**Background**

A builder of six-axis industrial robots needs an AC servo motor for one main arm axis. It must have a holding brake and an absolute encoder. The motor bolts to a gearbox housing on the arm, and the arm must not drop when power fails. The builder buys direct, on a yearly contract.

**Goals**

- 2 kW: 9.5 N m at 2,000 rpm continuously, 30 N m for 3 s, and 5,000 rpm top speed at light load.
- Brake holds at least 12 N m unpowered and releases on 24 V less 10 %.
- At least 20,000 position steps a turn; turns still counted with power off, from the robot's 3 V battery.
- Shaft carries 700 N radially at mid-key and 300 N inward; bearing life 20,000 h at 2,000 rpm.
- A marred mounting face or leaking shaft seal can be put right without opening the motor.

**Constraints**

- Robot seat: 130 mm square servo flange, pilot 110 h7 standing 6 mm out, four M8 bolts on a 145 mm circle.
- Shaft end: 24 h6, 55 mm out, key 8 x 7 x 40, M8 centre thread.
- Harness plugs come from above: MIL-DTL-5015 shell 20, inserts 20-18 (power) and 20-29 (signal). Earth makes first.
- Drive: 200 V, 16 A continuous, 50 A for 3 s.
- At most 300 mm behind the mounting face, 120 mm above the axis, and 13.5 kg.
- 40 °C air, no fan, class F winding; rated on a 470 x 470 x 20 mm aluminium plate.
- Oil mist and coolant splash: IP65 with plugs mated.
- 3,000 a year, at most 1,100 euros each.

The maker is a general electrical machine works with machining, press, winding, moulding and electronics shops. Its suppliers cast, forge, extrude, sinter, fabricate, heat-treat and plate.

---

**Two kilowatts in 300 mm without a fan**

The continuous point sets the heat and the 3 s peak sets the iron. The length limit settles the magnets. With neodymium rings, a stack 81 mm long in a 66 mm bore works at 9.5 / (2π × 0.033² × 0.081) = 17 kPa of air-gap shear, and at 54 kPa at peak. Ferrite has about 0.4 T against 1.1 T for hot neodymium, so it would need a stack some 2.7 times as long. That is 140 mm more, and the motor would pass 400 mm.

I choose eight poles and 36 slots. They share 72 cogging steps a turn, where 48 slots would give 48 larger ones, and I skew the poles by one step. The winding should give 0.68 N m/A, so 14 A makes 9.5 N m and 44 A makes 30. Both lie inside the drive's ratings. But 44 A allows nothing for saturation, so the drive's 3 s limit must rise from the 44 A in the model to its full 50 A, where 50 × 0.68 = 34 N m leaves 4 N m for it. With two parallel paths of 1.07 mm² wire, 14 A is 6.5 A/mm².

The price decides the sheet. At 0.5 mm the stack takes 162 laminations; at 0.35 mm it would take 231. I accept the extra iron loss, and put the whole iron loss at 55 W at the rated point. Copper adds about 115 W, the brake 18 W, and seals and bearings 45 W.

Most of this leaves through the frame, to the air and to the mounting face. A cast-iron frame would weigh about 4 kg against 1.5 kg in aluminium and take the motor to about 14.5 kg, so it is out. An aluminium casting would need fins and recesses moulded in every piece. An extrusion carries them along its length, and 3,000 motors use only about 460 m of it. The frame is therefore 6063, sawn, faced to 154 mm and bored from both ends. It is 126 mm across, with corner recesses that clear the M8 bolts. The side grooves deepen from 3.5 to 8 mm as the round bore curves away behind them.

**Holding the stack when the frame grows**

A shrink fit alone is risky. The sheets are 0.09 mm larger than the 112 mm bore, but aluminium outgrows steel by 11 × 10⁻⁶ × 112 = 0.0012 mm/K. The fit is gone after 73 K, at about 93 °C, and I expect the frame close to 90 °C. So two lands, each 12 mm long, only centre the stack. Heat-conducting epoxy fills a bed bored to 112.2 mm between them. It is cured at 130 °C with the frame grown, so it is squeezed at every working temperature. Peak torque shears its 190 cm² by about 0.03 MPa. A dog-point screw in a keyway clocks the stack as it enters.

**Rotor and shaft**

Three magnet rings, 3 mm thick, sit on a turned steel core. A rigid bond would crack them, because the core's radius grows by about 0.03 mm over 100 K and the rings hardly grow. They get 0.15 mm of elastic silicone instead. At 5,000 rpm their hoop stress is only 7,500 × 17² = 2 MPa, and they stand some 80. A cracked ring would put about 20 MPa on the 0.3 mm glass band, which holds some 200. The band leaves a 0.5 mm air gap. At 50 A the winding's 62 effective turns a phase can set 1.35 × 62 × 50 / 4 = 1,050 A against each pole, and at 1.1 T the 0.95 mm of silicone, band and air takes 830 A more. Over that and the 3 mm magnet this is 480 kA/m, and N38SH still resists about 640 kA/m at 120 °C. The rotor is balanced with putty in the core's end recesses and magnetised afterwards.

The shaft is C45, turned and ground, and steps down both ways from a 42 mm collar. The 700 N acts 45 mm ahead of the front bearing's middle, and the bearings are 169.5 mm apart. The front bearing therefore sees 700 × 214.5 / 169.5 = 886 N. A 6206 with 300 N of thrust has an equivalent load near 1,100 N, which gives (19,500 / 1,100)³ million turns, or about 46,000 h at 2,000 rpm. The front bearing locates the shaft. It stands 0.2 mm out of its seat, so the laser-cut retainer always clamps it.

The rear 6204 must float. In bare aluminium its seat would open by another 0.036 mm over 70 K, so it runs in a steel sleeve pressed into the rear bracket. A wave washer loads it with 150 N.

**A mounting face that comes off**

One front casting could carry the pilot, bearing and mounting face, and would save a piece. A marred face would then mean pulling the bearing. I split it. The front bracket keeps the pilot, bearing and lip seal, and a 12.5 mm mounting plate slips over the pilot and takes four M5 screws. The bracket's own screws stay tight beneath it. The seal presses in from the front, so it can be changed once the output key is out. It is fluorocarbon, for 7.3 m/s at the lip and a hot front end.

Both brackets, the plate and the encoder base are gravity cast in A356 with 1 mm of stock on turned faces. The thin-walled cover and power box are pressure die cast in A380, with drafted walls and milled sealing faces.

**A brake that needs no power to hold**

Behind the rear bearing the brake would be easy to reach, but its dust and heat would sit beside the encoder. I put it inside the frame, on the front of the rear bracket. Six springs of 100 N on two lining faces at 34.5 mm mean radius, with friction of at least 0.35, hold 600 × 2 × 0.35 × 0.0345 = 14.5 N m. At a worn gap of 0.3 mm the springs have lost about 3 N each, which leaves 14 N m.

The core is turned from mild steel. The armature and end plate are laser cut and ground. The phenolic disc floats on a hobbed hub. Three spacers are ground as a set to the measured armature and disc, so the new gap is 0.2 mm without shims. A 0.05 mm stainless foil stops the armature sticking.

**Position and leads**

A resolver would stand more heat, but it cannot count turns unpowered without its excitation. I buy a 15-bit optical encoder with a turn sensor. It hangs on a leaf-spring coupling and seats in a taper in the shaft. It keeps the turn count on the battery, which feeds it through a board behind it.

The two receptacles face up, one behind the other, to meet the harness plugs. Phase leads run round the rear end turn, tied with glass tape, and rise through a rubber sleeve into the power box. Before they are tied they have the slack to lift the receptacle 35 mm for soldering. The earth pin stands 1 mm ahead of the phase pins. The brake leads pass the bracket and encoder base in one grommet and plug into the board. O-rings seal the frame joints, and flat nitrile gaskets seal the encoder base, cover, power box and receptacles.

**Building it round the magnets**

The brake is screwed to the rear bracket, the bearing is fitted, and this rear end is pressed on the rotor in the open, where the shaft can be turned until the teeth enter. The wound stator goes into the hot frame and is wired. The frame then slides over the rotor, which is held between centres against the magnets' pull. The front end, encoder, board, cover, seal and plate follow. Four M4 screws open the cover for service. Relining the brake means taking off the encoder and its base, pulling the rear bearing, which cannot pass the brake's 39 mm bore, and then taking off the rear bracket. I accept that as the price of a clean encoder.

**Check against the brief**

- 9.5 N m continuous, class F, no fan: to be tested. I estimate a winding under 120 °C and an encoder under 85 °C, against the 100 °C it is rated for.
- 30 N m peak: to be tested; 44 A × 0.68 gives 29.9, with no allowance for saturation. The drive's 3 s limit, still 44 A in the model, must therefore become its full 50 A, where 50 × 0.68 = 34 N m leaves 4 N m for saturation. By calculation the hot magnets stand that current.
- 5,000 rpm: to be tested. The motor makes about 205 V there, so it needs some 2 A of field weakening, and more when cold.
- Drive current: met by calculation for the continuous 14 A, against 16 A. Whether 50 A is enough for the peak, a field calculation before release and then the 30 N m test must show; if not, the stack must grow.
- Brake torque: 14 N m at the widest gap against 12. It is met only if tolerance and set in the heat take no more than 14 % of the spring force, which the spring drawing must demand. Release at 21.6 V: to be tested, as the brake core runs near saturation.
- Position: met, 32,768 steps against 20,000, turns counted on the battery.
- Shaft loads and bearing life: met, about 46,000 h against 20,000. At the step behind the 24 mm end, 700 N × 24.5 mm / 1,357 mm³ bends the shaft with 13 MPa, and peak torque adds 11 MPa of shear. Even tripled by the notch, both are far below C45's fatigue strength of some 250 MPa in bending and 150 in shear. Grease life is to be tested.
- Flange, shaft end, plugs and leading earth: met as drawn, with the pilot 109.97 mm wide and 6 mm out, M8 slots on 145 mm, the shaft 23.99 mm thick and 55 mm out, inserts 20-18 and 20-29, and the earth pin 1 mm longer.
- Size: met, 266.4 mm of 300 behind the face and 106.9 mm of 120 above the axis.
- Mass: estimated at 12 kg against 13.5, to be weighed.
- IP65: to be tested. The weak spot is the power receptacle, whose flange overlaps the box rim by only 1.7 mm. If it leaks, the box needs a wider rim.
- Face and seal service: met, as four M5 screws free the plate and the seal comes out forwards.
- Price: not costed; that must be done against the 1,100 euros before release. The extruded frame and the 0.5 mm sheet serve it.

design.py (build123d, millimetres) builds the pieces and their assembly, and ends with product, the parts list, where each made piece names the folder of its shop programs. Its other words: bodies: what moves as one, the first standing still; joins: how the copies of a body hold; joints: a tree, each at 0 in the pose drawn; after: joints that move first; stops: copies that meet at the end of a range; springs: their two ends; cables: drawn only; order: each copy with the way it comes from, and how far; show: about six seconds of the product at work; stands: false if it is held, hung or bolted down; mounted: what a wall, door or bench holds; part_of: the larger machine; in_place: wound, tied or threaded where it sits; yearly: how many are made in a year; spec: the ratings, loads, sizes and flows of such a product; drives: what moves each axis. Part 1 of 3:

FILE: design.py
"""AC servo motor for a robot axis: 130 mm frame, 2 kW, holding brake, absolute encoder.

Pieces on the shaft's axis are built along their own z, which points from the mounting face to the
encoder, with their own y upward. Lists of (radius, z) are half sections.
"""

from functools import cache
from math import acos, cos, degrees, hypot, pi, radians, sin, tan

from build123d import *


# Metric threads: pitch, clearance hole, and head diameter and key of the ISO 4762 screw
PITCH = {3: 0.5, 4: 0.7, 5: 0.8, 6: 1.0, 8: 1.25, 10: 1.5}
CLEARANCE = {3: 3.4, 4: 4.5, 5: 5.5, 6: 6.6}
HEAD = {3: (5.5, 2.5), 4: (7, 3), 5: (8.5, 4), 6: (10, 5)}

# Castings
STOCK = 1.0  # on the machined faces of gravity castings
SKIM = 0.5  # on the machined faces of die castings
DRAFT, CAST_BLEND = 2, 1.5
LEAD = 0.6  # lead-in chamfers

# Mounting plate. The face is the usual 130 mm servo flange: pilot 110 h7, M8 bolts on a 145 circle
PLATE_W, PLATE_T, PLATE_CLIP = 130, 12.5, 7.5
AXIS_Z = PLATE_W / 2
BOLT_R = 72.5
SLOT_W, SLOT_R = 9, 78
PILOT_D, PILOT_OUT, PLATE_BORE_D = 110, 6, 110.06  # the bore is F8
PLATE_SCREWS = [(sx * 56, sy * 30) for sx in (1, -1) for sy in (1, -1)]
PLATE_COUNTERBORE = (9.5, 6)
CORNERS = (45, 135, 225, 315)

# Frame
BODY_W, FRAME_L = 126, 154
HALF = BODY_W / 2
RECESS_X, RECESS_Y, RECESS_R = 41, 40, 9  # wall, floor and root of the corner recesses
SIDE_GROOVES = [(16.5, 19.5, 3.5), (21.5, 25.5, 5), (27.5, 31.5, 6.5), (33.5, 38, 8)]  # from, to, depth
WALL_GROOVES, TOP_GROOVES, GROOVE = (50.3, 53.2, 56.1, 59), (38.3, 35.3), 1.6
FLOOR_GROOVES = [61.5 - 1.1 * i for i in range(11)]
TOP_LINE, RIPPLE_W, RIPPLE_H = 31.5, 0.84, 0.3
FRAME_SCREWS = [(sx * 30, sy * 56) for sx in (1, -1) for sy in (1, -1)]
FRAME_TAP, FLANGE_COUNTERBORE, SPOT_FACE = 21, (10.5, 6.5), (11, 0.5)
FRAME_HOLLOW_D, FRAME_BORE_D = 109.5, 111  # as extruded, and behind the stator
SPIGOT_D, SPIGOT_L, SPIGOT_PLAY = 112.5, 5, 0.08
ORING_D, ORING_CORD, ORING_ROOT_D, ORING_GROOVE, ORING_LAND = 110, 1.5, 110.1, 2, 1.2
DOWEL_D, DOWEL_L, DOWEL_IN, DOWEL_AT = 4, 10, 6, (-20, -57.5)
DOWEL_TIGHT, DOWEL_FREE = DOWEL_D - 0.02, DOWEL_D + 0.2  # the holes that hold a dowel and that it clocks

# Front bracket
FLANGE_T, FLANGE_CLIP, FLANGE_EDGE = 13.5, 13.5, 1.5
SEAL_SIZE = (28, 47, 7)  # DIN 3760: bore, outside, width
FRONT_BEARING = (30, 62, 16)  # 6206
RETAINER_T, RETAINER_D, RETAINER_BORE, RETAINER_SCREW_R = 3, 84, 55, 37
RETAINER_NIP = 0.2  # the bearing stands so far out of its seat, so that the retainer clamps the narrowest one too
FRONT_HUB_R, FRONT_RING_R, FRONT_WEB, RIB_T = 35.5, 50, 4.5, 4

# Rear bracket and encoder base
BRACKET_T, BRACKET_EDGE = 6, 0.7
REAR_BEARING = (20, 47, 14)  # 6204
BOSS_D, BOSS_IN, BOSS_OUT = 56, 2, 5.5  # pilots for the brake and the base
BOSS_PLAY, BOSS_END_PLAY = 0.03, 0.3  # round the pilots, and behind the rear one, so that the base seats on its face alone
BUSH_D, BUSH_L, BUSH_PRESS, BUSH_LIP_D = 51, 17, 0.09, 47.6  # the steel sleeve in which the rear bearing floats; 0.05 of its press fit is left at 100 C
BUSH_PLAY, BUSH_CLOSES, BOSS_GROWS = 0.02, 0.055, 0.04  # the bearing's play in the pressed sleeve; the press closes its bore and swells the pilots
SHIM_T, WAVE_ROOM = 0.5, 1.5  # the shim is chosen to leave this room
WAVE_T, WAVES, WAVE_FREE = 0.5, 4, 2.6  # pressed by 1.1 it gives 150 N, at 1130 MPa
BASE_D, BASE_T, TOWER_BLEND = 108, 8, 6
BASE_SEAT, BASE_PILOT_D = 11, 84.7  # the encoder's seat, which also pilots the cover
BASE_SCREW_R, BASE_SCREW_ANGLES = 37.5, (90, 210, 330)
BASE_DOWEL_AT, SPOKE_W = (0, -35), 11
COUPLING_ROOM = (58, 1.5)  # the recess over which the encoder's coupling flexes
BASE_LAND_D, BASE_GASKET_BORE, GASKET_LOBE_D = 89.6, 102, 9
NOTCH_X, NOTCH_TOP, NOTCH_DEPTH = 23, 61.6, 6.3  # room for the heads of the bracket screws

# Encoder cover
COVER_L, COVER_RIM_T, COVER_WALL = 72, 5.6, 3
CUP_R, CUP_END_R = 45.6, 43.4
TOWER_W, TOWER_TOP, TOWER_DRAFT = 52, 76.5, 0.7
TOWER_L, TOWER_SLOPE, TOWER_ROOF = 59, 15, 4.5
COVER_CORE_DRAFT = 1.3
RIB_ANGLES, RIB_W, COVER_BLEND = (30, 150, 210, 270, 330), (4.6, 3.2), 1
COVER_SCREW_R, COVER_SCREW_ANGLES = 50, (45, 135, 240, 300)
PAD_W, PAD_L, PAD_TOP = 42, 40, 77.4

# Power box, about the receptacle's axis
BOX_W, BOX_H, BOX_NOSE, BOX_KNEE = 40.5, 23, 28.5, 7
BOX_DRAFT, BOX_CORNER = 1.2, 3
BOX_FLOOR, BOX_ROOM = 3.5, 34
BOX_SCREWS = [(-6, 12.8), (-6, -12.8), (12.7, 4.5), (12.7, -4.5)]
EARTH_AT, EARTH_WINDOW_W = (3.4, -7.5), 8.6  # the earth terminal is screwed to the frame, in a window of the floor
EARTH_SEAT_D, BOND_SEAT_D, BARE_DEPTH = 8.5, 6, 0.3  # spot faces, kept free of paint, for the earth washer and the box screws
BOX_CORES = [(5, 13, 15.2, 15.2), (5, 13, -15.2, 15.2), (6, 8, -22.5, 14.5)]  # under the bosses and the nose: diameter, depth, place
SLEEVE_AT, SLEEVE_D, SLEEVE_BORE, SLEEVE_RIM_D = -14.5, 16, 13, 19

# Receptacles, MIL-DTL-5015 shell size 20, thread 1 1/4-18 UNEF
SHELL_PLATE, SHELL_PLATE_T, SHELL_HOLES = 38, 2.2, 29.4
SHELL_D, SHELL_BORE, SHELL_H, SHELL_PITCH = 31.75, 27.4, 19.3, 25.4 / 18
SHELL_BACK_D, SHELL_BACK, PANEL_HOLE_D = 28, 6, 29
INSERT_D, INSERT_TOP, CUP_L = 25, 4, 4
THICK_PIN, THIN_PIN = (2.4, 17, 3.6), (1.6, 13.4, 2.8)  # size 12 and 16 contacts: diameter, tip, solder cup
EARTH_PIN = (THIN_PIN[0], THICK_PIN[1] + 1, THICK_PIN[2])  # it makes first and breaks last
PHASE_PINS = [(0, y) for y in (-6.8, 0, 6.8)]
AUX_PIN_R, AUX_PIN_ANGLES, EARTH_PIN_ANGLE = 9.2, (0, 45, 135, 180, 225), 315
EARTH_CLIP_T, EARTH_CLIP_W = 0.5, 4.8  # joins the earth pin, the pin beside it and the shell
SHELL_BLEND = 1.2
SIGNAL_PIN_RINGS = [(9.5, 12, 0), (4.5, 4, 45), (0, 1, 0)]  # radius, count, first angle
SCREW_SQUARE = [(sx * SHELL_HOLES / 2, sy * SHELL_HOLES / 2) for sx in (1, -1) for sy in (1, -1)]

# Gaskets are squeezed by a fifth
THIN_GASKET, THICK_GASKET, SQUEEZE = 0.5, 1.5, 0.8
THIN_GAP, THICK_GAP = THIN_GASKET * SQUEEZE, THICK_GASKET * SQUEEZE
SHELL_GASKET_W = 40

# Labels: length, width, thickness and corner, and the middle on the frame
RATING_PLATE, RATING_AT = (61, 39, 0.3, 0.3), (73, 0)
LABEL, LABEL_AT = (37, 7.5, 0.2, 1.5), (84, -26)

# Stator: 36 slots, 8 poles, two parallel paths in star, 22 conductors of 1.07 mm2 a slot. With the magnets hot it gives 0.68 N m/A: 9.5 N m at 14 A
# (6.5 A/mm2) and 30 at 44 A. At 5000 rpm it makes 205 V, which 2 A of field weakening bring to 200 (cold: 225 V and 8 A).
# Rated losses: copper 115 W (0.146 ohm a phase, cold), iron 55, brake 18, seals and bearings 45. On the usual 470 x 470 x 20 aluminium plate
# and at 40 C, the frame stays under 90 C, the encoder under 85 C and the winding under 120 C.
STATOR_D, STATOR_BORE = 112, 66
# The stack is bonded into the frame. Two shrunk lands centre it, and heat-conducting epoxy fills the bed between them. That is cured at 130 C, with the
# frame grown, so the bond is squeezed at every working temperature. 30 N m shear its 190 cm2 by 0.03 MPa, and the rated losses cross it with 2 K.
SHRINK, STACK_LAND, BOND_BED_D = 0.09, 12, 112.2
SHEET_T, SHEETS, SLOTS = 0.5, 162, 36
STACK_L = SHEET_T * SHEETS
TOOTH_W, SLOT_MOUTH, SLOT_NECK_R, SLOT_END_R = 3.2, 2, 34, 47.5
SEAM_NOTCHES, SEAM_NOTCH_D = 6, 3
STACK_KEYWAY, DOG_D, DOG_L, DOG_IN = (4.4, 1.3), 4, 1.5, 1.1  # a keyway along the stack, and the dog point that clocks it as it enters the hot frame
LINER_T, LINER_CUFF = 0.25, 2.5
WEDGE_T, WEDGE_TO = 0.5, 38  # the U-shaped wedge lies inside the liner, which runs on 4 mm past its edges
END_TURN_L, END_TURN_R = 13, (35.2, 50.3)
SWITCH_SIZE, SWITCH_ANGLE = (3.6, 12, 7), 262
POWER_LEAD_D, THIN_LEAD_D = 2.4, 1.3  # AWG 14 and 22, in ETFE
TIE_T, TIE_ARC, PHASE_TIE_ANGLES, SWITCH_TIE_ANGLES = 0.3, 3, (310, 350, 30), (230, 190, 150)

# Rotor: three magnet rings are bonded on unmagnetised, and get their 8 poles, skewed by one cogging period, once the rotor is balanced
CORE_D, CORE_BORE, CORE_LIP = 58.1, 38, 2
MAGNET_RINGS, MAGNET_T, GLUE = 3, 3, 0.05
MAGNET_BOND = 0.15  # elastic silicone adhesive, cured at 150 C in a centring jig: the core grows with heat and the brittle rings do not
BAND_T = 0.3
BALANCE_D, BALANCE_DEPTH = 51, 4  # a recess in each end of the core, whose rim holds the putty that balances the rotor to G2.5
PUTTY_T, PUTTY_ARC, PUTTY_ANGLES = 3.5, 45, (70, 200)  # 12 g mm each; amount and place differ from rotor to rotor
SHAFT_END_D, SHAFT_OUT, HUB_SEAT_D = 24, 55, 25
KEY_W, KEY_H, KEYWAY_DEPTH, OUTPUT_KEY_L, HUB_KEY_L = 8, 7, 4, 40, 18  # DIN 6885 A
KEYWAY_W = KEY_W - 0.03  # P9
FRONT_CLIP, HUB_CLIP = (28.6, 1.5), (23.9, 1.2)  # DIN 471: groove diameter, thickness
TAPER_D, TAPER_L, TAPER = 9.25, 11, 0.1  # the encoder's 1:10 seat

# Brake: 6 springs x 100 N x 2 linings x 0.35 x 34.5 mm hold 14.5 N m. Release takes 330 ampere-turns; the coil gives 450 at 120 C and 21.6 V,
# enough for a gap of 0.3. The spacers are ground as a set to the measured armature and disc, so a new gap is 0.18 to 0.22.
BRAKE_D, BRAKE_BORE, BRAKE_CORE_L = 100, 39, 19
COIL_R, COIL_DEPTH, POTTING = (30.5, 41.5), 14, 0.5
SPRING_D, SPRING_WIRE, SPRING_FREE, SPRING_COILS = 8, 1.4, 18, 5
SPRING_R, SPRINGS, SPRING_POCKET = 25, 6, (8.5, 14)
BRAKE_GAP, ARMATURE_T, DISC_T, END_PLATE_T = 0.2, 4.8, 5, 3.8
DISC_D, END_PLATE_BORE, SPACER_D = 82, 53, 7
LINING_T, LINING_BORE, DISC_RELIEF, DISC_LEAD_IN = 1, 55, 0.3, (0.5, 0.8)  # the lead-in of the teeth: wide, deep
LEAD_RELIEF_R, LEAD_RELIEF_ANGLES = 44, (40, 108)  # the end plate is cut back under the motor's leads
SPACER_L = BRAKE_GAP + ARMATURE_T + DISC_T
BRAKE_SCREW_R, BRAKE_MOUNT_ANGLES, SPACER_ANGLES = 45.5, (30, 150, 270), (0, 120, 240)
BRAKE_COUNTERBORE = (8, 4.5)
COIL_LEAD_D, COIL_LEAD_ANGLE, COIL_BUSH_BORE = 5, 120, 3.8  # the leads leave the back of the core
PLUG_WAY_D, GROMMET_BORE, GROMMET_L, GROMMET_RIM = 8, 2.8, 20, (10, 1.5)  # their plug passes the bracket and the base, and one grommet then lines both
FOIL_T, FOIL_BORE, FOIL_D = 0.05, 78, 99  # the non-magnetic foil that keeps the armature from sticking; its edge lies inside the core's
HUB_L, HUB_TEETH_L, HUB_BOSS_D, HUB_CLEAR = 20, 9, 36, 0.8
HUB_MODULE, HUB_TEETH, HUB_TIP_D, SPLINE_PLAY = 2.5, 18, 49, 0.15

# Encoder and its board
ENCODER_D, ENCODER_L, ENCODER_FIX_R = 52, 35, 33
ENCODER_SHAFT_D, ENCODER_SCREW_L = 14, 40
BACK_OFF, BACK_OFF_L, HEAD_ROOM = 10, 7, 5.5  # an M10 screw in this thread, against the head of the loosened centre screw, forces the taper off
# The case hangs on a leaf-spring coupling, which gives 0.5 along the shaft at 3 N and 0.1 across at 20 N, and is stiff in torsion
COUPLING_W, COUPLING_T, COUPLING_BORE, COUPLING_D = 44, 0.3, 18, 57
LEAF_W, LEAF_L, LEAF_SLIT, TAB_W, EAR_D = 1.2, 31, 1, 5, 7
STUD_R, STUD_D, STUD_H, RIVET = 23.5, 4, 1.5, (2, 3.2, 0.7)  # shank, head and its height
ENCODER_ANGLES, PILLAR_ANGLES, PILLAR_L = (15, 195), (60, 180, 300), 40
BOARD_D, BOARD_T, BOARD_BORE, BOARD_HOLE_D = 76, 1.6, 12, 3.2
SIGNAL_PLUG, ENCODER_PLUG, BRAKE_PLUG = (8, (-7, 21)), (7, (11.5, 21)), (2, (-21, 21))  # JST PH: ways and place
PLUG_PITCH, SOCKET_H, PLUG_H = 2, 6, 8

# Stations along the axis, from the mounting face
X_FLANGE = PLATE_T
X_FRAME = X_FLANGE + FLANGE_T
X_BRACKET = X_FRAME + FRAME_L
X_BASE = X_BRACKET + BRACKET_T
X_COVER = X_BASE + BASE_T + THIN_GAP
X_POWER, X_SIGNAL = 157, 214
X_FRONT_BEARING, X_STATOR = 5, 42.5
X_STATOR_SCREW = X_STATOR + 4
X_RETAINER = X_FRONT_BEARING + FRONT_BEARING[2]
X_BRAKE = X_BRACKET - SPIGOT_L - BRAKE_CORE_L
X_FOIL = X_BRAKE - FOIL_T
X_ARMATURE = X_FOIL - BRAKE_GAP - ARMATURE_T
X_DISC = X_ARMATURE - DISC_T
X_END_PLATE = X_DISC - END_PLATE_T
X_HUB = X_ARMATURE - HUB_CLEAR - HUB_TEETH_L
X_REAR_BEARING = X_BASE + BOSS_OUT - WAVE_ROOM - SHIM_T - REAR_BEARING[2]
X_ENCODER = X_BASE + BASE_SEAT
X_SHAFT_END = X_ENCODER - 2
X_BOARD = X_ENCODER + PILLAR_L
X_ENCODER_SCREW = X_SHAFT_END - TAPER_L - 7 + ENCODER_SCREW_L
X_OUTPUT_KEY = -SHAFT_OUT + 3 + OUTPUT_KEY_L / 2
X_HUB_KEY = X_HUB + HUB_L / 2

# Heights above the axis
Z_BOX = HALF + THIN_GAP
Z_POWER = Z_BOX + BOX_H + THICK_GAP
Z_SIGNAL = PAD_TOP + THICK_GAP

UPWARD = (Align.CENTER, Align.CENTER, Align.MIN)
DOWNWARD = (Align.CENTER, Align.CENTER, Align.MAX)


def polar(radius, angle):
    return radius * cos(radians(angle)), radius * sin(radians(angle))


def pattern(radius, angles):
    return [polar(radius, angle) for angle in angles]


def at_level(points, z):
    return [(x, y, z) for x, y in points]


def lean(length, angle=DRAFT):
    return length * tan(radians(angle))


def outline(corners, plane=Plane.XY):
    """A closed sketch through corners (u, v) or (u, v, radius)."""
    points = [Vector(corner[:2]) for corner in corners]
    edges, ends = [], []
    for i, (corner, point) in enumerate(zip(corners, points)):
        back, ahead = (points[i - 1] - point).normalized(), (points[(i + 1) % len(points)] - point).normalized()
        radius, half = sum(corner[2:]), radians(back.get_angle(ahead)) / 2
        reach = radius / tan(half) if radius else 0
        ends.append((point + back * reach, point + ahead * reach))
        if radius:
            edges.append(Edge.make_tangent_arc(ends[i][0], -back, ends[i][1]))
    edges += [Edge.make_line(ends[i - 1][1], ends[i][0]) for i in range(len(ends))]
    with BuildSketch(plane) as sketch:
        add(Face(Wire.combine(edges)[0]))
    return sketch.sketch


def half_section(corners):
    return outline(corners, Plane.XZ)


def four_ways(quarter):
    """The corners of the first quadrant, mirrored all round."""
    top = quarter + [(-x, y, *r) for x, y, *r in reversed(quarter)]
    return top + [(x, -y, *r) for x, y, *r in reversed(top)]


def clipped_square(width, clip, radius, z):
    half = width / 2
    return outline(four_ways([(half, half - clip, radius), (half - clip, half, radius)]), Plane.XY.offset(z))


def ring_section(bore, outside, length, edge=0.0):
    r0, r1 = bore / 2, outside / 2
    if not edge:
        return [(r0, 0), (r1, 0), (r1, length), (r0, length)]
    return [(r0 + edge, 0), (r1 - edge, 0), (r1, edge), (r1, length - edge), (r1 - edge, length), (r0 + edge, length), (r0, length - edge), (r0, edge)]


def edges_at(part, z):
    return [e for e in part.edges() if all(abs((e @ t).Z - z) < 1e-3 for t in (0, 0.5, 1))]


def pockets_between(ribs, rib, inner, outer, corner, depth, draft, bosses=()):
    """The cast pockets between a hub, a rim and radial ribs, from z = 0 down to their floor."""
    with BuildPart() as pockets:
        with BuildSketch() as mouth:
            Polygon((0, 0), *pattern(2 * outer, ribs), align=None)
            Circle(outer, mode=Mode.INTERSECT)
            Circle(inner, mode=Mode.SUBTRACT)
            for angle in ribs:
                Rectangle(outer + 1, rib, rotation=angle, align=(Align.MIN, Align.CENTER), mode=Mode.SUBTRACT)
            for x, y, diameter in bosses:
                with Locations((x, y)):
                    Circle(diameter / 2, mode=Mode.SUBTRACT)
            fillet(mouth.vertices(), corner)
        extrude(amount=depth, taper=draft)
        fillet(edges_at(pockets, depth), 1.5)
    return pockets.part


# ---------------------------------------------------------------- housing

PLATE_BORE = [(PLATE_BORE_D / 2 + LEAD, 0), (PLATE_BORE_D / 2, LEAD), (PLATE_BORE_D / 2, PLATE_T - 1), (PLATE_BORE_D / 2 + 1, PLATE_T)]


@cache
def mounting_plate_casting():
    height = PLATE_T + 2 * STOCK
    with BuildPart() as casting:
        extrude(clipped_square(PLATE_W, PLATE_CLIP, 1.5, PLATE_T + STOCK), height, dir=(0, 0, -1), taper=1)
        with Locations((0, 0, -STOCK)):
            Cone(PILOT_D / 2 - STOCK, PILOT_D / 2 - STOCK - lean(height), height, align=UPWARD, mode=Mode.SUBTRACT)
    return casting.part


def make_mounting_plate():
    with BuildPart() as plate:
        add(mounting_plate_casting())
        revolve(half_section([*PLATE_BORE, (PLATE_W, PLATE_T), (PLATE_W, 0)]), Axis.Z, mode=Mode.INTERSECT)
        with BuildSketch():
            with PolarLocations((BOLT_R + SLOT_R) / 2, 4, CORNERS[0]):
                SlotCenterToCenter(SLOT_R - BOLT_R, SLOT_W)
        extrude(amount=PLATE_T, mode=Mode.SUBTRACT)
        with Locations(Plane.XY.reverse()), Locations(*PLATE_SCREWS):
            CounterBoreHole(CLEARANCE[5] / 2, PLATE_COUNTERBORE[0] / 2, PLATE_COUNTERBORE[1])
    return plate.part


PILOT_Z = -PLATE_T - PILOT_OUT
SEAT_Z, HUB_Z = X_FRONT_BEARING - X_FLANGE, X_RETAINER - RETAINER_NIP - X_FLANGE
SPIGOT_R = (SPIGOT_D - SPIGOT_PLAY) / 2
FRONT_PILOT = [(PILOT_D / 2 - 0.015 - LEAD, PILOT_Z), (PILOT_D / 2 - 0.015, PILOT_Z + LEAD), (PILOT_D / 2 - 0.015, 0)]
SEAL_SEAT = [(SEAL_SIZE[1] / 2 + 0.4, PILOT_Z), (SEAL_SIZE[1] / 2, PILOT_Z + 1), (SEAL_SIZE[1] / 2, PILOT_Z + SEAL_SIZE[2]), (21.5, PILOT_Z + SEAL_SIZE[2])]
FRONT_SEAT = [(RETAINER_D / 2 + 1.5, HUB_Z), (FRONT_BEARING[1] / 2 + LEAD, HUB_Z), (FRONT_BEARING[1] / 2, HUB_Z - LEAD), (FRONT_BEARING[1] / 2, SEAT_Z),
              (27.5, SEAT_Z), (27.5, SEAT_Z - 0.5), (21.5, SEAT_Z - 0.5)]


def spigot(z, way):
    """From the tip to the root of a spigot that stands on z, without and with its O-ring groove."""
    tip, near, far = z + way * SPIGOT_L, z + way * ORING_LAND, z + way * (ORING_LAND + ORING_GROOVE)
    plain = [(SPIGOT_R - 0.5, tip), (SPIGOT_R, tip - way * 0.5), (SPIGOT_R, z)]
    return plain, [*plain[:2], (SPIGOT_R, far), (ORING_ROOT_D / 2, far), (ORING_ROOT_D / 2, near), (SPIGOT_R, near), plain[2]]


@cache
def front_bracket_casting():
    front, back, tip, hub = PILOT_Z - STOCK, FLANGE_T + STOCK, FLANGE_T + SPIGOT_L + STOCK, HUB_Z + STOCK
    pilot, ring, seat = PILOT_D / 2 + STOCK, SPIGOT_R + STOCK, FRONT_BEARING[1] / 2 - STOCK
    floor, shoulder = PILOT_Z + 1.5 + FRONT_WEB, SEAT_Z + STOCK
    with BuildPart() as casting:
        parting = clipped_square(BODY_W + 0.6, FLANGE_CLIP, 6, FLANGE_EDGE)
        extrude(parting, back - FLANGE_EDGE, dir=(0, 0, 1), taper=1.3)
        extrude(parting, FLANGE_EDGE + STOCK, dir=(0, 0, -1), taper=45)
        revolve(half_section([(0, front), (pilot, front), (pilot + lean(-STOCK - front), -STOCK, CAST_BLEND), (ring + 3, -STOCK), (ring + 3, back),
                              (ring + lean(SPIGOT_L), back, CAST_BLEND), (ring, tip), (0, tip)]), Axis.Z)
        revolve(half_section([(0, front), (21, front), (20.5, shoulder), (seat - lean(FRONT_BEARING[2]), shoulder, 1.5), (seat, hub),
                              (FRONT_RING_R + 2, hub, 1.5), (FRONT_RING_R + 2.5, tip), (0, tip)]), Axis.Z, mode=Mode.SUBTRACT)
        revolve(half_section([(29, front), (30.5, PILOT_Z + 1.5, 1.5), (48.5, PILOT_Z + 1.5, 1.5), (50, front)]), Axis.Z, mode=Mode.SUBTRACT)
        pockets = pockets_between((0, 45, 90), RIB_T, FRONT_HUB_R, FRONT_RING_R, 2.5, floor - hub, 1.5, [(*polar(RETAINER_SCREW_R, CORNERS[0]), 10)])
        with Locations((0, 0, hub)), PolarLocations(0, 4):
            add(pockets, mode=Mode.SUBTRACT)
    return casting.part


RETAINER_TAP, PLATE_TAP = 10.5, 9  # thread depths


def drill_depth(thread, depth):
    """How deep the tap drill's full diameter goes under a blind thread."""
    return depth + 2 * PITCH[thread]


def make_front_bracket():
    with BuildPart() as bracket:
        add(front_bracket_casting())
        tip = FLANGE_T + SPIGOT_L
        turned = [*SEAL_SEAT[::-1], *FRONT_PILOT, (BODY_W, 0), (BODY_W, FLANGE_T), *spigot(FLANGE_T, 1)[1][::-1], (FRONT_SEAT[0][0], tip), *FRONT_SEAT]
        revolve(half_section(turned), Axis.Z, mode=Mode.INTERSECT)
        # tapped M10; the 8.5 core of the thread passes the M8 mounting bolts
        with Locations(*pattern(BOLT_R, CORNERS)):
            Hole(10 / 2)
        with Locations(Plane.XY.reverse()), Locations(*FRAME_SCREWS):
            CounterBoreHole(CLEARANCE[6] / 2, FLANGE_COUNTERBORE[0] / 2, FLANGE_COUNTERBORE[1])
        with Locations(*PLATE_SCREWS):
            Hole(5 / 2, PLATE_TAP)
            Hole((5 - PITCH[5]) / 2, drill_depth(5, PLATE_TAP))
        with Locations(*at_level(pattern(RETAINER_SCREW_R, CORNERS), HUB_Z)):
            Hole(4 / 2, RETAINER_TAP)
            Hole((4 - PITCH[4]) / 2, drill_depth(4, RETAINER_TAP))
        with Locations((*DOWEL_AT, FLANGE_T)):
            Hole(DOWEL_TIGHT / 2, DOWEL_IN)
    return bracket.part


def ripple(x, y):
    """A fine round groove in a face that looks up."""
    return [(x + RIPPLE_W / 2, y, 0.35), (x, y - RIPPLE_H, 0.4), (x - RIPPLE_W / 2, y, 0.35)]


def frame_corners():
    quarter = []
    for low, high, depth in SIDE_GROOVES:
        quarter += [(HALF, low, 0.6), (HALF - depth, low, 1.2), (HALF - depth, high, 1.2), (HALF, high, 0.6)]
    quarter.append((HALF, RECESS_Y, 0.6))
    for x in FLOOR_GROOVES:
        quarter += ripple(x, RECESS_Y)
    quarter.append((RECESS_X, RECESS_Y, RECESS_R))
    for y in WALL_GROOVES:
        quarter += [(RECESS_X, y - GROOVE / 2, 0.4), (RECESS_X - GROOVE, y - GROOVE / 2, 0.6), (RECESS_X - GROOVE, y + GROOVE / 2, 0.6), (RECESS_X, y + GROOVE / 2, 0.4)]
    quarter.append((RECESS_X, HALF, 0.6))
    for x in TOP_GROOVES:
        quarter += [(x + GROOVE / 2, HALF, 0.4), (x + GROOVE / 2, HALF - GROOVE, 0.6), (x - GROOVE / 2, HALF - GROOVE, 0.6), (x - GROOVE / 2, HALF, 0.4)]
    return four_ways(quarter + ripple(TOP_LINE, HALF))


STATOR_STOP = X_STATOR + STACK_L - X_FRAME
FRAME_MOUTH = [(SPIGOT_D / 2 + 0.5, 0), (SPIGOT_D / 2, 0.9), (SPIGOT_D / 2, SPIGOT_L + 1)]
FRAME_FRONT_BORE = [*FRAME_MOUTH, (STATOR_D / 2, SPIGOT_L + 2), (STATOR_D / 2, STATOR_STOP), (FRAME_BORE_D / 2, STATOR_STOP)]
BED_FROM, BED_TO = STATOR_STOP - STACK_L + STACK_LAND, STATOR_STOP - STACK_LAND
BOND_BED = [(STATOR_D / 2, BED_FROM), (BOND_BED_D / 2, BED_FROM + 1), (BOND_BED_D / 2, BED_TO - 1), (STATOR_D / 2, BED_TO)]
FRAME_REAR_BORE = [*[(r, FRAME_L - z) for r, z in FRAME_MOUTH], (FRAME_BORE_D / 2, FRAME_L - SPIGOT_L - 2)]


STATOR_SCREW_AT, STATOR_SCREW_L = (0, -HALF, X_STATOR_SCREW - X_FRAME), 8


def under_box(u, v):
    """A place of the power box on the frame's top face."""
    return v, HALF, X_POWER - X_FRAME + u


def make_frame():
    with BuildPart() as frame:
        extrude(outline(frame_corners()), FRAME_L, dir=(0, 0, 1))
        revolve(half_section([(0, 0), *FRAME_FRONT_BORE, *FRAME_REAR_BORE[::-1], (0, FRAME_L)]), Axis.Z, mode=Mode.SUBTRACT)
        revolve(half_section([(0, BED_FROM), *BOND_BED, (0, BED_TO)]), Axis.Z, mode=Mode.SUBTRACT)
        with Locations(*FRAME_SCREWS):
            Hole((6 - PITCH[6]) / 2)
        with Locations(*at_level(FRAME_SCREWS, 0), *at_level(FRAME_SCREWS, FRAME_L)):
            Hole(6 / 2, FRAME_TAP)
        with Locations((*DOWEL_AT, 0), (*DOWEL_AT, FRAME_L)):
            Hole(DOWEL_FREE / 2, DOWEL_L - DOWEL_IN + 1.5)
        for diameter, places in ((SLEEVE_D, [(SLEEVE_AT, 0)]), (3, BOX_SCREWS), (4, [EARTH_AT])):
            with Locations(*[Plane(under_box(*place), z_dir=(0, 1, 0)) for place in places]):
                Hole(diameter / 2, 12)
        with Locations(Plane(under_box(*EARTH_AT), z_dir=(0, 1, 0))):
            Hole(EARTH_SEAT_D / 2, BARE_DEPTH)
        with Locations(Plane(STATOR_SCREW_AT, z_dir=(0, -1, 0))):
            Hole(6 / 2, 12)
    return frame.part


BOSS_R = (BOSS_D - BOSS_PLAY - BOSS_GROWS) / 2
BOSS_TIP, BOSS_END = -SPIGOT_L - BOSS_IN, BRACKET_T + BOSS_OUT - BOSS_END_PLAY
BRAKE_PILOT = [(BOSS_R - 0.4, BOSS_TIP), (BOSS_R, BOSS_TIP + 0.4), (BOSS_R, -SPIGOT_L)]
BASE_PILOT = [(BOSS_R - LEAD, BOSS_END), (BOSS_R, BOSS_END - LEAD), (BOSS_R, BRACKET_T)]
BUSH_STOP = BOSS_TIP + BUSH_L
REAR_SEAT = [(BUSH_LIP_D / 2 + 0.4, BOSS_END), (BUSH_LIP_D / 2, BOSS_END - 0.4), (BUSH_LIP_D / 2, BUSH_STOP), (BUSH_D / 2, BUSH_STOP), (BUSH_D / 2, BOSS_TIP + LEAD), (BUSH_D / 2 + 0.3, BOSS_TIP)]
COIL_LEAD_AT = polar(sum(COIL_R) / 2, COIL_LEAD_ANGLE)


@cache
def rear_bracket_casting():
    face, tip, back, end = -SPIGOT_L - STOCK, BOSS_TIP - STOCK, BRACKET_T + STOCK, BOSS_END + STOCK
    ring, boss, bore, lip = SPIGOT_R + STOCK, BOSS_R + STOCK, BUSH_D / 2 - STOCK, BUSH_LIP_D / 2 - STOCK
    edge = HALF + 0.2
    with BuildPart() as casting:
        quarter = [(edge, RECESS_Y + 1, 2.5), (RECESS_X + 0.3, RECESS_Y + 1, RECESS_R), (RECESS_X + 0.3, edge, 2.5)]
        extrude(outline(four_ways(quarter), Plane.XY.offset(-STOCK)), back + STOCK, dir=(0, 0, 1), taper=DRAFT)
        chamfer(edges_at(casting, back), BRACKET_EDGE + STOCK)
        revolve(half_section([(0, tip), (boss, tip), (boss + 0.1, face, 1), (ring, face), (ring + lean(SPIGOT_L), -STOCK, CAST_BLEND), (ring + 3, -STOCK), (ring + 3, back),
                              (boss + lean(BOSS_OUT), back, CAST_BLEND), (boss, end), (0, end)]), Axis.Z)
        revolve(half_section([(0, tip), (bore, tip), (bore - lean(BUSH_L), BUSH_STOP - 2), (lip, BUSH_STOP - STOCK), (lip - 0.2, end), (0, end)]), Axis.Z, mode=Mode.SUBTRACT)
        pocket = pockets_between((BRAKE_MOUNT_ANGLES[0], BASE_SCREW_ANGLES[0]), SPOKE_W, BOSS_R + 2.5, SPIGOT_R - 4.5, 3, -face, 3)
        with Locations((0, 0, face)), PolarLocations(0, 6):
            add(pocket, mode=Mode.SUBTRACT)
    return casting.part


def make_rear_bracket():
    with BuildPart() as bracket:
        add(rear_bracket_casting())
        turned = [*BRAKE_PILOT, *spigot(0, -1)[1], (BODY_W, 0), (BODY_W, BRACKET_T), *BASE_PILOT[::-1], *REAR_SEAT]
        revolve(half_section(turned), Axis.Z, mode=Mode.INTERSECT)
        with Locations(*at_level(FRAME_SCREWS, BRACKET_T)):
            CounterBoreHole(CLEARANCE[6] / 2, SPOT_FACE[0] / 2, SPOT_FACE[1])
        with Locations(*at_level(pattern(BRAKE_SCREW_R, BRAKE_MOUNT_ANGLES), BRACKET_T)):
            CounterBoreHole(CLEARANCE[4] / 2, BRAKE_COUNTERBORE[0] / 2, BRAKE_COUNTERBORE[1])
        with Locations(*pattern(BASE_SCREW_R, BASE_SCREW_ANGLES)):
            Hole(4 / 2)
        with Locations(DOWEL_AT, BASE_DOWEL_AT):
            Hole(DOWEL_TIGHT / 2)
        with Locations(COIL_LEAD_AT):
            Hole(PLUG_WAY_D / 2)
    return bracket.part


BUSH_R = ((REAR_BEARING[1] + BUSH_PLAY + BUSH_CLOSES) / 2, (BUSH_D + BUSH_PRESS) / 2)
BUSH_OUTSIDE = [(BUSH_R[1] - 0.5, BUSH_L), (BUSH_R[1], BUSH_L - 1), (BUSH_R[1], 0)]
BUSH_INSIDE = [(BUSH_R[0] + 0.4, BUSH_L), (BUSH_R[0], BUSH_L - 0.4), (BUSH_R[0], 0)]


def make_bearing_sleeve():
    """As turned; pressed in, its bore closes to a sliding fit, G6, on the bearing."""
    with BuildPart() as sleeve:
        revolve(half_section([*BUSH_OUTSIDE, *BUSH_INSIDE[::-1]]), Axis.Z)
    return sleeve.part


def keyhole(radius, width, top, corner, z, blend=TOWER_BLEND):
    """The outline of the encoder housing: a circle with the tower on it."""
    with BuildSketch(Plane.XY.offset(z)) as sketch:
        Circle(radius)
        Rectangle(width, top, align=(Align.CENTER, Align.MIN))
        fillet(sketch.vertices().filter_by(lambda v: radius / 2 < v.Y < radius), blend)
        fillet(sketch.vertices().group_by(Axis.Y)[-1], corner)
    return sketch.sketch


BASE_BORE = 24
BASE_RECESS = [(BOSS_D / 2 + 0.5, 0), (BOSS_D / 2, 0.5), (BOSS_D / 2, BOSS_OUT), (18, BOSS_OUT), (18, BOSS_OUT + 0.5), (BASE_BORE / 2, BOSS_OUT + 0.5)]
BASE_FACE = [(BASE_LAND_D / 2, 0), (BASE_LAND_D / 2 + THIN_GAP, THIN_GAP)]
COVER_PILOT = [(BASE_PILOT_D / 2 - LEAD, BASE_SEAT), (BASE_PILOT_D / 2, BASE_SEAT - LEAD), (BASE_PILOT_D / 2, BASE_T)]
COUPLING_RECESS = [(COUPLING_ROOM[0] / 2, BASE_SEAT), (COUPLING_ROOM[0] / 2, BASE_SEAT - COUPLING_ROOM[1]), (BASE_BORE / 2, BASE_SEAT - COUPLING_ROOM[1])]
ENCODER_HOLES = pattern(ENCODER_FIX_R, ENCODER_ANGLES + PILLAR_ANGLES)


@cache
def encoder_base_casting():
    back, seat, pilot, recess = BASE_T + STOCK, BASE_SEAT + STOCK, BASE_PILOT_D / 2 + STOCK, BOSS_D / 2 - STOCK
    with BuildPart() as casting:
        extrude(keyhole(BASE_D / 2, TOWER_W, TOWER_TOP, 1.5, back), back + STOCK, dir=(0, 0, -1), taper=DRAFT)
        revolve(half_section([(0, 0), (pilot + 3, 0), (pilot + 3, back), (pilot + 0.2, back, CAST_BLEND), (pilot, seat), (0, seat)]), Axis.Z)
        revolve(half_section([(0, -STOCK), (recess, -STOCK), (recess - 0.3, BOSS_OUT - STOCK, 1.5), (BASE_BORE / 2 - STOCK, BOSS_OUT - STOCK),
                              (BASE_BORE / 2 - STOCK - 0.4, seat), (0, seat)]), Axis.Z, mode=Mode.SUBTRACT)
        # notches for the heads of the upper bracket screws
        with BuildSketch(Plane.XY.offset(-STOCK)):
            with Locations((NOTCH_X + 6, NOTCH_TOP - 6.5), (-NOTCH_X - 6, NOTCH_TOP - 6.5)):
                RectangleRounded(12, 14, 1.5)
        extrude(amount=NOTCH_DEPTH + STOCK, taper=3, mode=Mode.SUBTRACT)
    return casting.part


def make_encoder_base():
    with BuildPart() as base:
        add(encoder_base_casting())
        turned = [*BASE_RECESS, *COUPLING_RECESS[::-1], *COVER_PILOT, (BODY_W, BASE_T), (BODY_W, THIN_GAP), *BASE_FACE[::-1]]
        revolve(half_section(turned), Axis.Z, mode=Mode.INTERSECT)
        for diameter, places in ((3, ENCODER_HOLES), (4, pattern(COVER_SCREW_R, COVER_SCREW_ANGLES)), (CLEARANCE[4], pattern(BASE_SCREW_R, BASE_SCREW_ANGLES)),
                                 (PLUG_WAY_D, [COIL_LEAD_AT])):
            with Locations(*places):
                Hole(diameter / 2)
        with Locations(BASE_DOWEL_AT):
            Hole(DOWEL_FREE / 2, DOWEL_L - DOWEL_IN + 1.5)
    return base.part


SIGNAL_Z = X_SIGNAL - X_COVER


def cup_and_tower(wall, roof, draft, blend, edge):
    """The cover's cup and tower from the mouth to the end, less a wall."""
    end, slope = COVER_L - wall, TOWER_L - wall / cos(radians(TOWER_SLOPE))
    with BuildPart() as body:
        with BuildSketch(Plane.XY.offset(-SKIM)):
            Rectangle(TOWER_W - 2 * wall, TOWER_TOP - roof, align=(Align.CENTER, Align.MIN))
        extrude(amount=end, taper=draft)
        split(bisect_by=Plane((0, TOWER_TOP, slope), z_dir=(0, *polar(1, 90 - TOWER_SLOPE))), keep=Keep.BOTTOM)
        fillet([e for e in body.edges() if e.bounding_box().max.Y > CUP_R and e.bounding_box().max.Z > 0], edge)
        revolve(half_section([(0, -SKIM), (CUP_R - wall, -SKIM), (CUP_END_R - wall, end, 1), (0, end)]), Axis.Z)
        if blend:
            fillet([e for e in body.edges() if e.bounding_box().size.Z > TOWER_L and CUP_R / 2 < (e @ 0.5).Y < CUP_R and abs((e @ 0.5).X) > TOWER_W / 3], blend)
    return body.part


def cover_rim():
    """The rim round the mouth, with its blends into the tower and the cup."""
    with BuildPart() as rim:
        extrude(keyhole(BASE_D / 2, TOWER_W - 0.4, TOWER_TOP - 2 * TOWER_ROOF, 1.5, -SKIM), COVER_RIM_T + SKIM, dir=(0, 0, 1), taper=DRAFT)
        fillet(edges_at(rim, COVER_RIM_T), 0.8)
        revolve(half_section([(0, 0), (CUP_R + 3, 0), (CUP_R + 3, COVER_RIM_T), (CUP_R, COVER_RIM_T, COVER_BLEND), (CUP_R - 1, COVER_RIM_T + 3), (0, COVER_RIM_T + 3)]), Axis.Z)
    return rim.part


@cache
def encoder_cover_casting():
    rib_end = COVER_L - 2.2
    with BuildPart() as casting:
        add(cup_and_tower(0, 0, TOWER_DRAFT, 6, 2))
        for angle in RIB_ANGLES:
            for z, top, width in ((COVER_RIM_T - 1, BASE_D / 2 - 0.3, RIB_W[0]), (rib_end, CUP_END_R + 1, RIB_W[1])):
                with BuildSketch(Plane.XY.offset(z).rotated((0, 0, angle))):
                    with Locations((top, 0)):
                        RectangleRounded(top - CUP_END_R + COVER_WALL, width, 1.1, align=(Align.MAX, Align.CENTER))
            loft()
            roots = casting.edges(Select.LAST).filter_by(lambda e: e.length > COVER_L / 2 and hypot((e @ 0.5).X, (e @ 0.5).Y) < CUP_R)
            fillet(roots, COVER_BLEND)
        add(cover_rim())
        with BuildSketch(Plane.XY.offset(-SKIM)):
            with Locations((0, PAD_TOP + SKIM + lean(PAD_L, 0.8))):
                Rectangle(PAD_W + 1, 5, align=(Align.CENTER, Align.MAX))
        extrude(amount=PAD_L + SKIM, taper=0.8)
        add(cup_and_tower(COVER_WALL, TOWER_ROOF, COVER_CORE_DRAFT, 0, 1.5), mode=Mode.SUBTRACT)
    return casting.part


def on_pad(u, v):
    """A place of the signal receptacle on the cover's pad."""
    return v, PAD_TOP, SIGNAL_Z + u


def make_encoder_cover():
    with BuildPart() as cover:
        add(encoder_cover_casting())
        split(bisect_by=Plane.XY, keep=Keep.TOP)
        split(bisect_by=Plane.ZX.offset(PAD_TOP), keep=Keep.BOTTOM)
        with Locations(*pattern(COVER_SCREW_R, COVER_SCREW_ANGLES)):
            Hole(CLEARANCE[4] / 2)
        for diameter, places in ((PANEL_HOLE_D, [(0, 0)]), (3, SCREW_SQUARE)):
            with Locations(*[Plane(on_pad(*place), z_dir=(0, 1, 0)) for place in places]):
                Hole(diameter / 2, 9)
    return cover.part


BOX_TAP = 6.5
BOX_WINDOW_D = SLEEVE_RIM_D + 2
EARTH_WINDOW_L = EARTH_WINDOW_W - 2 * EARTH_AT[1]


@cache
def box_room():
    """The room under the receptacle, between the four screw bosses."""
    top = BOX_H + SKIM
    with BuildPart() as room:
        with BuildSketch(Plane.XY.offset(top)) as mouth:
            Rectangle(BOX_ROOM + 0.6, BOX_ROOM + 0.6)
            with Locations(*[(x * 1.25, y * 1.25) for x, y in SCREW_SQUARE]):
                RectangleRounded(14.6, 14.6, 3.6, mode=Mode.SUBTRACT)
            fillet(mouth.vertices().filter_by(lambda v: max(abs(v.X), abs(v.Y)) > BOX_ROOM / 2), 2)
        extrude(amount=BOX_FLOOR - top, taper=2.3)
        fillet(edges_at(room, BOX_FLOOR), 0.8)
    return room.part


@cache
def box_tunnel():
    """The way for the leads under the sloping nose, the earth window, and the holes that core out the thick corners."""
    with BuildPart() as tunnel:
        with BuildSketch(Plane.XY.offset(-SKIM)):
            with Locations((SLEEVE_AT, 0)):
                Circle(BOX_WINDOW_D / 2)
        extrude(amount=BOX_KNEE + 4, taper=3)
        fillet(edges_at(tunnel, BOX_KNEE + 4 - SKIM), 3)
        with BuildSketch(Plane.XY.offset(BOX_FLOOR + 1)):
            with Locations((EARTH_AT[0], 0)):
                SlotOverall(EARTH_WINDOW_L, EARTH_WINDOW_W, rotation=90)
        extrude(amount=-BOX_FLOOR - 1 - SKIM, taper=-DRAFT)
        for diameter, depth, x, y in BOX_CORES:
            with Locations((x, y, -SKIM), (x, -y, -SKIM)):
                Cone(diameter / 2, diameter / 2 - lean(depth), depth, align=UPWARD)
            fillet(edges_at(tunnel, depth - SKIM), 1)
    return tunnel.part


@cache
def power_box_casting():
    top = BOX_H + SKIM
    half, narrow = BOX_W / 2, BOX_W / 2 - lean(top + SKIM, BOX_DRAFT)
    with BuildPart() as casting:
        side = [(-BOX_NOSE, -SKIM), (half, -SKIM), (narrow, top), (-narrow + 0.5, top), (-BOX_NOSE + 0.6, BOX_KNEE, 8)]
        extrude(outline(side, Plane.XZ), BOX_W, both=True)
        extrude(outline([(-half, -SKIM), (half, -SKIM), (narrow, top), (-narrow, top)], Plane.YZ), BOX_W, both=True, mode=Mode.INTERSECT)
        fillet([e for e in casting.edges() if e.bounding_box().size.Z > 0.1], BOX_CORNER)
        add(box_room(), mode=Mode.SUBTRACT)
        add(box_tunnel(), mode=Mode.SUBTRACT)
    return casting.part


def make_power_box():
    with BuildPart() as box:
        add(power_box_casting())
        Box(3 * BOX_W, 3 * BOX_W, BOX_H, align=UPWARD, mode=Mode.INTERSECT)
        with Locations(*at_level(SCREW_SQUARE, BOX_H)):
            Hole(3 / 2, BOX_TAP)
            Hole((3 - PITCH[3]) / 2, drill_depth(3, BOX_TAP))
        with Locations(*BOX_SCREWS):
            Hole(CLEARANCE[3] / 2)
        with Locations(*at_level(BOX_SCREWS, BOX_FLOOR)):
            Hole(BOND_SEAT_D / 2, BARE_DEPTH)
    return box.part


# ---------------------------------------------------------------- gaskets and labels


def make_base_gasket():
    with BuildPart() as gasket:
        Cylinder(BASE_D / 2 - 0.3, THIN_GASKET, align=UPWARD)
        with BuildSketch() as opening:
            Circle(BASE_GASKET_BORE / 2)
            # lobes shut the tapped holes of the cover screws
            with Locations(*pattern(COVER_SCREW_R, COVER_SCREW_ANGLES)):
                Circle(GASKET_LOBE_D / 2, mode=Mode.SUBTRACT)
            fillet(opening.vertices().filter_by(lambda v: abs(v.Y) > 1), 1.5)
        extrude(amount=THIN_GASKET, mode=Mode.SUBTRACT)
    return gasket.part


def make_cover_gasket():
    with BuildPart() as gasket:
        extrude(keyhole(BASE_D / 2 - 0.2, TOWER_W - 0.2, TOWER_TOP - 0.2, 2, 0), THIN_GASKET)
        extrude(keyhole(CUP_R - COVER_WALL + 0.2, TOWER_W - 2 * COVER_WALL - 0.3, TOWER_TOP - TOWER_ROOF, 2, 0, 2), THIN_GASKET, mode=Mode.SUBTRACT)
        with BuildSketch():
            for angle in COVER_SCREW_ANGLES:
                with Locations(polar(COVER_SCREW_R + 3, angle)):
                    SlotCenterToCenter(6, CLEARANCE[4], rotation=angle)
        extrude(amount=THIN_GASKET, mode=Mode.SUBTRACT)
    return gasket.part


def make_box_gasket():
    with BuildPart() as gasket:
        with BuildSketch():
            with Locations((-BOX_NOSE, 0)):
                RectangleRounded(BOX_NOSE + BOX_W / 2, BOX_W, BOX_CORNER, align=(Align.MIN, Align.CENTER))
            for diameter, places in ((BOX_WINDOW_D, [(SLEEVE_AT, 0)]), (CLEARANCE[3], BOX_SCREWS)):
                with Locations(*places):
                    Circle(diameter / 2, mode=Mode.SUBTRACT)
            with Locations((EARTH_AT[0], 0)):
                SlotOverall(EARTH_WINDOW_L, EARTH_WINDOW_W, rotation=90, mode=Mode.SUBTRACT)
        extrude(amount=THIN_GASKET)
    return gasket.part


def make_receptacle_gasket():
    with BuildPart() as gasket:
        with BuildSketch():
            RectangleRounded(SHELL_GASKET_W, SHELL_GASKET_W, 4)
            Circle(PANEL_HOLE_D / 2, mode=Mode.SUBTRACT)
            with Locations(*SCREW_SQUARE):
                Circle(CLEARANCE[3] / 2, mode=Mode.SUBTRACT)
        extrude(amount=THICK_GASKET)
    return gasket.part


def sticker(length, width, thickness, corner):
    with BuildPart() as foil:
        with BuildSketch():
            RectangleRounded(length, width, corner)
        extrude(amount=thickness)
    return foil.part


def make_rating_plate():
    return sticker(*RATING_PLATE)


def make_barcode_label():
    return sticker(*LABEL)


# ---------------------------------------------------------------- receptacles (bought)

SIGNAL_PINS = [polar(r, first + i * 360 / count) for r, count, first in SIGNAL_PIN_RINGS for i in range(count)]
AUX_PINS, EARTH_PIN_AT = pattern(AUX_PIN_R, AUX_PIN_ANGLES), polar(AUX_PIN_R, EARTH_PIN_ANGLE)

def make_receptacle_shell():
    crest, root = SHELL_D / 2 + 0.1, SHELL_D / 2 - 0.75
    thread = [(SHELL_BACK_D / 2, 0), (crest + 1.5, 0), (crest + 1.5, SHELL_PLATE_T), (crest, SHELL_PLATE_T, SHELL_BLEND)]
    for i in range(10):
        z = SHELL_H - 1.2 - (10 - i) * SHELL_PITCH
        thread += [(crest, z, 0.25), (root, z + SHELL_PITCH / 2, 0.3)]
    with BuildPart() as shell:
        with BuildSketch():
            RectangleRounded(SHELL_PLATE, SHELL_PLATE, (SHELL_PLATE - SHELL_HOLES) / 2)
            Circle(SHELL_BACK_D / 2 - 1, mode=Mode.SUBTRACT)
            with Locations(*SCREW_SQUARE):
                Circle(3.1 / 2, mode=Mode.SUBTRACT)
        extrude(amount=SHELL_PLATE_T)
        revolve(half_section([(INSERT_D / 2, -SHELL_BACK), (SHELL_BACK_D / 2, -SHELL_BACK), *thread, (crest, SHELL_H - 1.2, 0.25),
                              (crest - 0.8, SHELL_H), (SHELL_BORE / 2 + 0.3, SHELL_H), (SHELL_BORE / 2, SHELL_H - 0.3), (SHELL_BORE / 2, INSERT_TOP), (INSERT_D / 2, INSERT_TOP)]), Axis.Z)
        with Locations((0, -SHELL_BORE / 2, INSERT_TOP)):
            Box(2.4, 2.4, SHELL_H - INSERT_TOP - 3, align=UPWARD)  # polarising key
    return shell.part


def receptacle_insert(*contacts):
    with BuildPart() as insert:
        with Locations((0, 0, -SHELL_BACK)):
            Cylinder(INSERT_D / 2, SHELL_BACK + INSERT_TOP, align=UPWARD)
        for (diameter, *_), places in contacts:
            with Locations(*places):
                Hole(diameter / 2)
    return insert.part


def make_pin(diameter, tip, cup_d):
    r, cup, end = diameter / 2, cup_d / 2, -SHELL_BACK - CUP_L
    with BuildPart() as pin:
        revolve(half_section([(0, end + 3), (cup - 0.4, end + 3), (cup - 0.4, end), (cup, end), (cup, -SHELL_BACK), (r, -SHELL_BACK), (r, tip, 0.8 * r), (0, tip)]), Axis.Z)
    return pin.part


def make_earth_clip():
    """On the back of the insert and the shell; with it two contacts, 26 A, carry the earth."""
    with BuildPart() as clip:
        with BuildSketch():
            for end in (EARTH_PIN_AT, polar(SHELL_BACK_D / 2 - EARTH_CLIP_W / 2, AUX_PIN_ANGLES[0])):
                SlotCenterPoint((Vector(AUX_PINS[0]) + Vector(end)) / 2, end, EARTH_CLIP_W)
            for pin, place in ((EARTH_PIN, EARTH_PIN_AT), (THIN_PIN, AUX_PINS[0])):
                with Locations(place):
                    Circle(pin[2] / 2, mode=Mode.SUBTRACT)
        extrude(amount=EARTH_CLIP_T)
    return clip.part


# ---------------------------------------------------------------- fasteners (bought)


def make_cap_screw(d, length):
    (head, key), tip = HEAD[d], 0.1 * d
    with BuildPart() as screw:
        revolve(half_section([(0, -length), (d / 2 - tip, -length), (d / 2, tip - length), (d / 2, 0), (head / 2, 0), (head / 2, d - tip), (head / 2 - tip, d), (0, d)]), Axis.Z)
        with BuildSketch(Plane.XY.offset(d)):
            RegularPolygon(key / 2, 6, major_radius=False)
        extrude(amount=-0.55 * d, mode=Mode.SUBTRACT)
    return screw.part


def make_set_screw(length):
    """ISO 4028 M6, with a dog point."""
    with BuildPart() as screw:
        revolve(half_section([(0, -length), (DOG_D / 2, -length), (DOG_D / 2, DOG_L - length), (2.4, DOG_L - length), (3, DOG_L + 0.6 - length), (3, 0), (0, 0)]), Axis.Z)
        with BuildSketch():
            RegularPolygon(3 / 2, 6, major_radius=False)
        extrude(amount=-2.3, mode=Mode.SUBTRACT)
    return screw.part


def make_button_screw(length):
    """ISO 7380 M4."""
    with BuildPart() as screw:
        revolve(half_section([(0, -length), (1.55, -length), (2, 0.45 - length), (2, 0), (3.8, 0), (3.8, 0.33), (3.1, 1.4, 2), (1.55, 2.2), (0, 2.2)]), Axis.Z)
        with BuildSketch(Plane.XY.offset(2.2)):
            RegularPolygon(2.5 / 2, 6, major_radius=False)
        extrude(amount=-1.3, mode=Mode.SUBTRACT)
    return screw.part


def make_pan_screw(length):
    """ISO 7045 M3."""
    with BuildPart() as screw:
        revolve(half_section([(0, -length), (1.15, -length), (1.5, 0.35 - length), (1.5, 0), (2.8, 0), (2.8, 1.7, 0.9), (1.2, 2.4), (0, 2.4)]), Axis.Z)
        for plane in (Plane.XZ, Plane.YZ):
            extrude(outline([(-1.6, 2.5), (-0.4, 0.7), (0.4, 0.7), (1.6, 2.5)], plane), 0.35, both=True, mode=Mode.SUBTRACT)
    return screw.part


def make_dowel():
    r = DOWEL_D / 2
    with BuildPart() as dowel:
        revolve(half_section([(0, 0), (r - 0.4, 0), (r, 0.4), (r, DOWEL_L - 0.4), (r - 0.4, DOWEL_L), (0, DOWEL_L)]), Axis.Z)
    return dowel.part


def make_key(length):
    with BuildPart() as key:
        with BuildSketch():
            SlotOverall(length, KEY_W)
        extrude(amount=KEY_H)
        chamfer(edges_at(key, KEY_H), 0.3)
    return key.part


def make_circlip(groove, thickness):
    with BuildPart() as clip:
        with BuildSketch():
            with Locations((0, -0.7)):
                Circle(groove / 2 + 2.5)
            with Locations(*[(side * 3.4, groove / 2 + 1.8) for side in (1, -1)]):
                Circle(2.4)
                Circle(1, mode=Mode.SUBTRACT)
            Circle(groove / 2, mode=Mode.SUBTRACT)
            Rectangle(2.4, groove, align=(Align.CENTER, Align.MIN), mode=Mode.SUBTRACT)
        extrude(amount=thickness)
    return clip.part


def ring(bore, outside, length, edge=0.0):
    with BuildPart() as part:
        revolve(half_section(ring_section(bore, outside, length, edge)), Axis.Z)
    return part.part


# ---------------------------------------------------------------- stator

SLOT_LEAN = 180 / SLOTS  # the teeth have parallel flanks, so each slot wall leans by half a pitch
SLOT_END_HALF = SLOT_END_R * sin(radians(SLOT_LEAN)) - TOOTH_W / 2
SLOT_ANGLES = [SLOT_LEAN + i * 360 / SLOTS for i in range(SLOTS)]
LINER_FROM = SLOT_NECK_R + 0.05


def slot_wall(x, inset=0.0):
    return x * tan(radians(SLOT_LEAN)) - (TOOTH_W / 2 + inset) / cos(radians(SLOT_LEAN))


def slot_body(start, inset):
    """The pear-shaped part of a slot on +x, from the radius start outward."""
    half = SLOT_END_HALF - inset
    x, y = polar(half, 90 + SLOT_LEAN)
    with BuildSketch() as sketch:
        with BuildLine():
            Polyline((SLOT_END_R + x, y), (start, slot_wall(start, inset)), (start, -slot_wall(start, inset)), (SLOT_END_R + x, -y))
            ThreePointArc((SLOT_END_R + x, -y), (SLOT_END_R + half, 0), (SLOT_END_R + x, y))
        make_face()
    return sketch.sketch


def make_lamination():
    with BuildPart() as sheet:
        slot = slot_body(SLOT_NECK_R, 0)
        with BuildSketch():
            Circle((STATOR_D + SHRINK) / 2)
            Circle(STATOR_BORE / 2, mode=Mode.SUBTRACT)
            with PolarLocations(0, SLOTS, SLOT_LEAN):
                add(slot, mode=Mode.SUBTRACT)
            with PolarLocations(SLOT_NECK_R, SLOTS, SLOT_LEAN):
                Rectangle(4, SLOT_MOUTH, mode=Mode.SUBTRACT)
            # the notches for the weld seams and the keyway lie behind teeth
            with PolarLocations(STATOR_D / 2, SEAM_NOTCHES):
                Circle(SEAM_NOTCH_D / 2, mode=Mode.SUBTRACT)
            with Locations((0, -STATOR_D / 2)):
                RectangleRounded(STACK_KEYWAY[0], 2 * STACK_KEYWAY[1], 0.25, mode=Mode.SUBTRACT)
        extrude(amount=SHEET_T)
    return sheet.part


LINER_PLAY, VARNISH = 0.03, 0.02
LINER_L = STACK_L + 2 * LINER_CUFF


def make_slot_liner():
    with BuildPart() as liner:
        extrude(slot_body(LINER_FROM, LINER_PLAY), LINER_L, dir=(0, 0, 1))
        extrude(slot_body(LINER_FROM - 1, LINER_PLAY + LINER_T), LINER_L, dir=(0, 0, 1), mode=Mode.SUBTRACT)
    return liner.part


WEDGE_INSET = LINER_PLAY + LINER_T + VARNISH
WEDGE_CENTRE = (SLOT_NECK_R - TOOTH_W / 2 - WEDGE_INSET) / (1 - sin(radians(SLOT_LEAN)))


def slot_cap(end, inset):
    """The round-nosed part of a slot on +x, from its mouth out to the radius end."""
    half = WEDGE_CENTRE * sin(radians(SLOT_LEAN)) - TOOTH_W / 2 - inset
    x, y = polar(half, 90 + SLOT_LEAN)
    with BuildSketch() as sketch:
        with BuildLine():
            Polyline((WEDGE_CENTRE + x, -y), (end, -slot_wall(end, inset)), (end, slot_wall(end, inset)), (WEDGE_CENTRE + x, y))
            ThreePointArc((WEDGE_CENTRE + x, y), (WEDGE_CENTRE - half, 0), (WEDGE_CENTRE + x, -y))
        make_face()
    return sketch.sketch


def make_slot_wedge():
    with BuildPart() as wedge:
        extrude(slot_cap(WEDGE_TO, WEDGE_INSET), LINER_L, dir=(0, 0, 1))
        extrude(slot_cap(WEDGE_TO + 1, WEDGE_INSET + WEDGE_T), LINER_L, dir=(0, 0, 1), mode=Mode.SUBTRACT)
    return wedge.part


SWITCH_R, SWITCH_Z = END_TURN_R[1] - 0.8, STACK_L + (LINER_CUFF + END_TURN_L) / 2
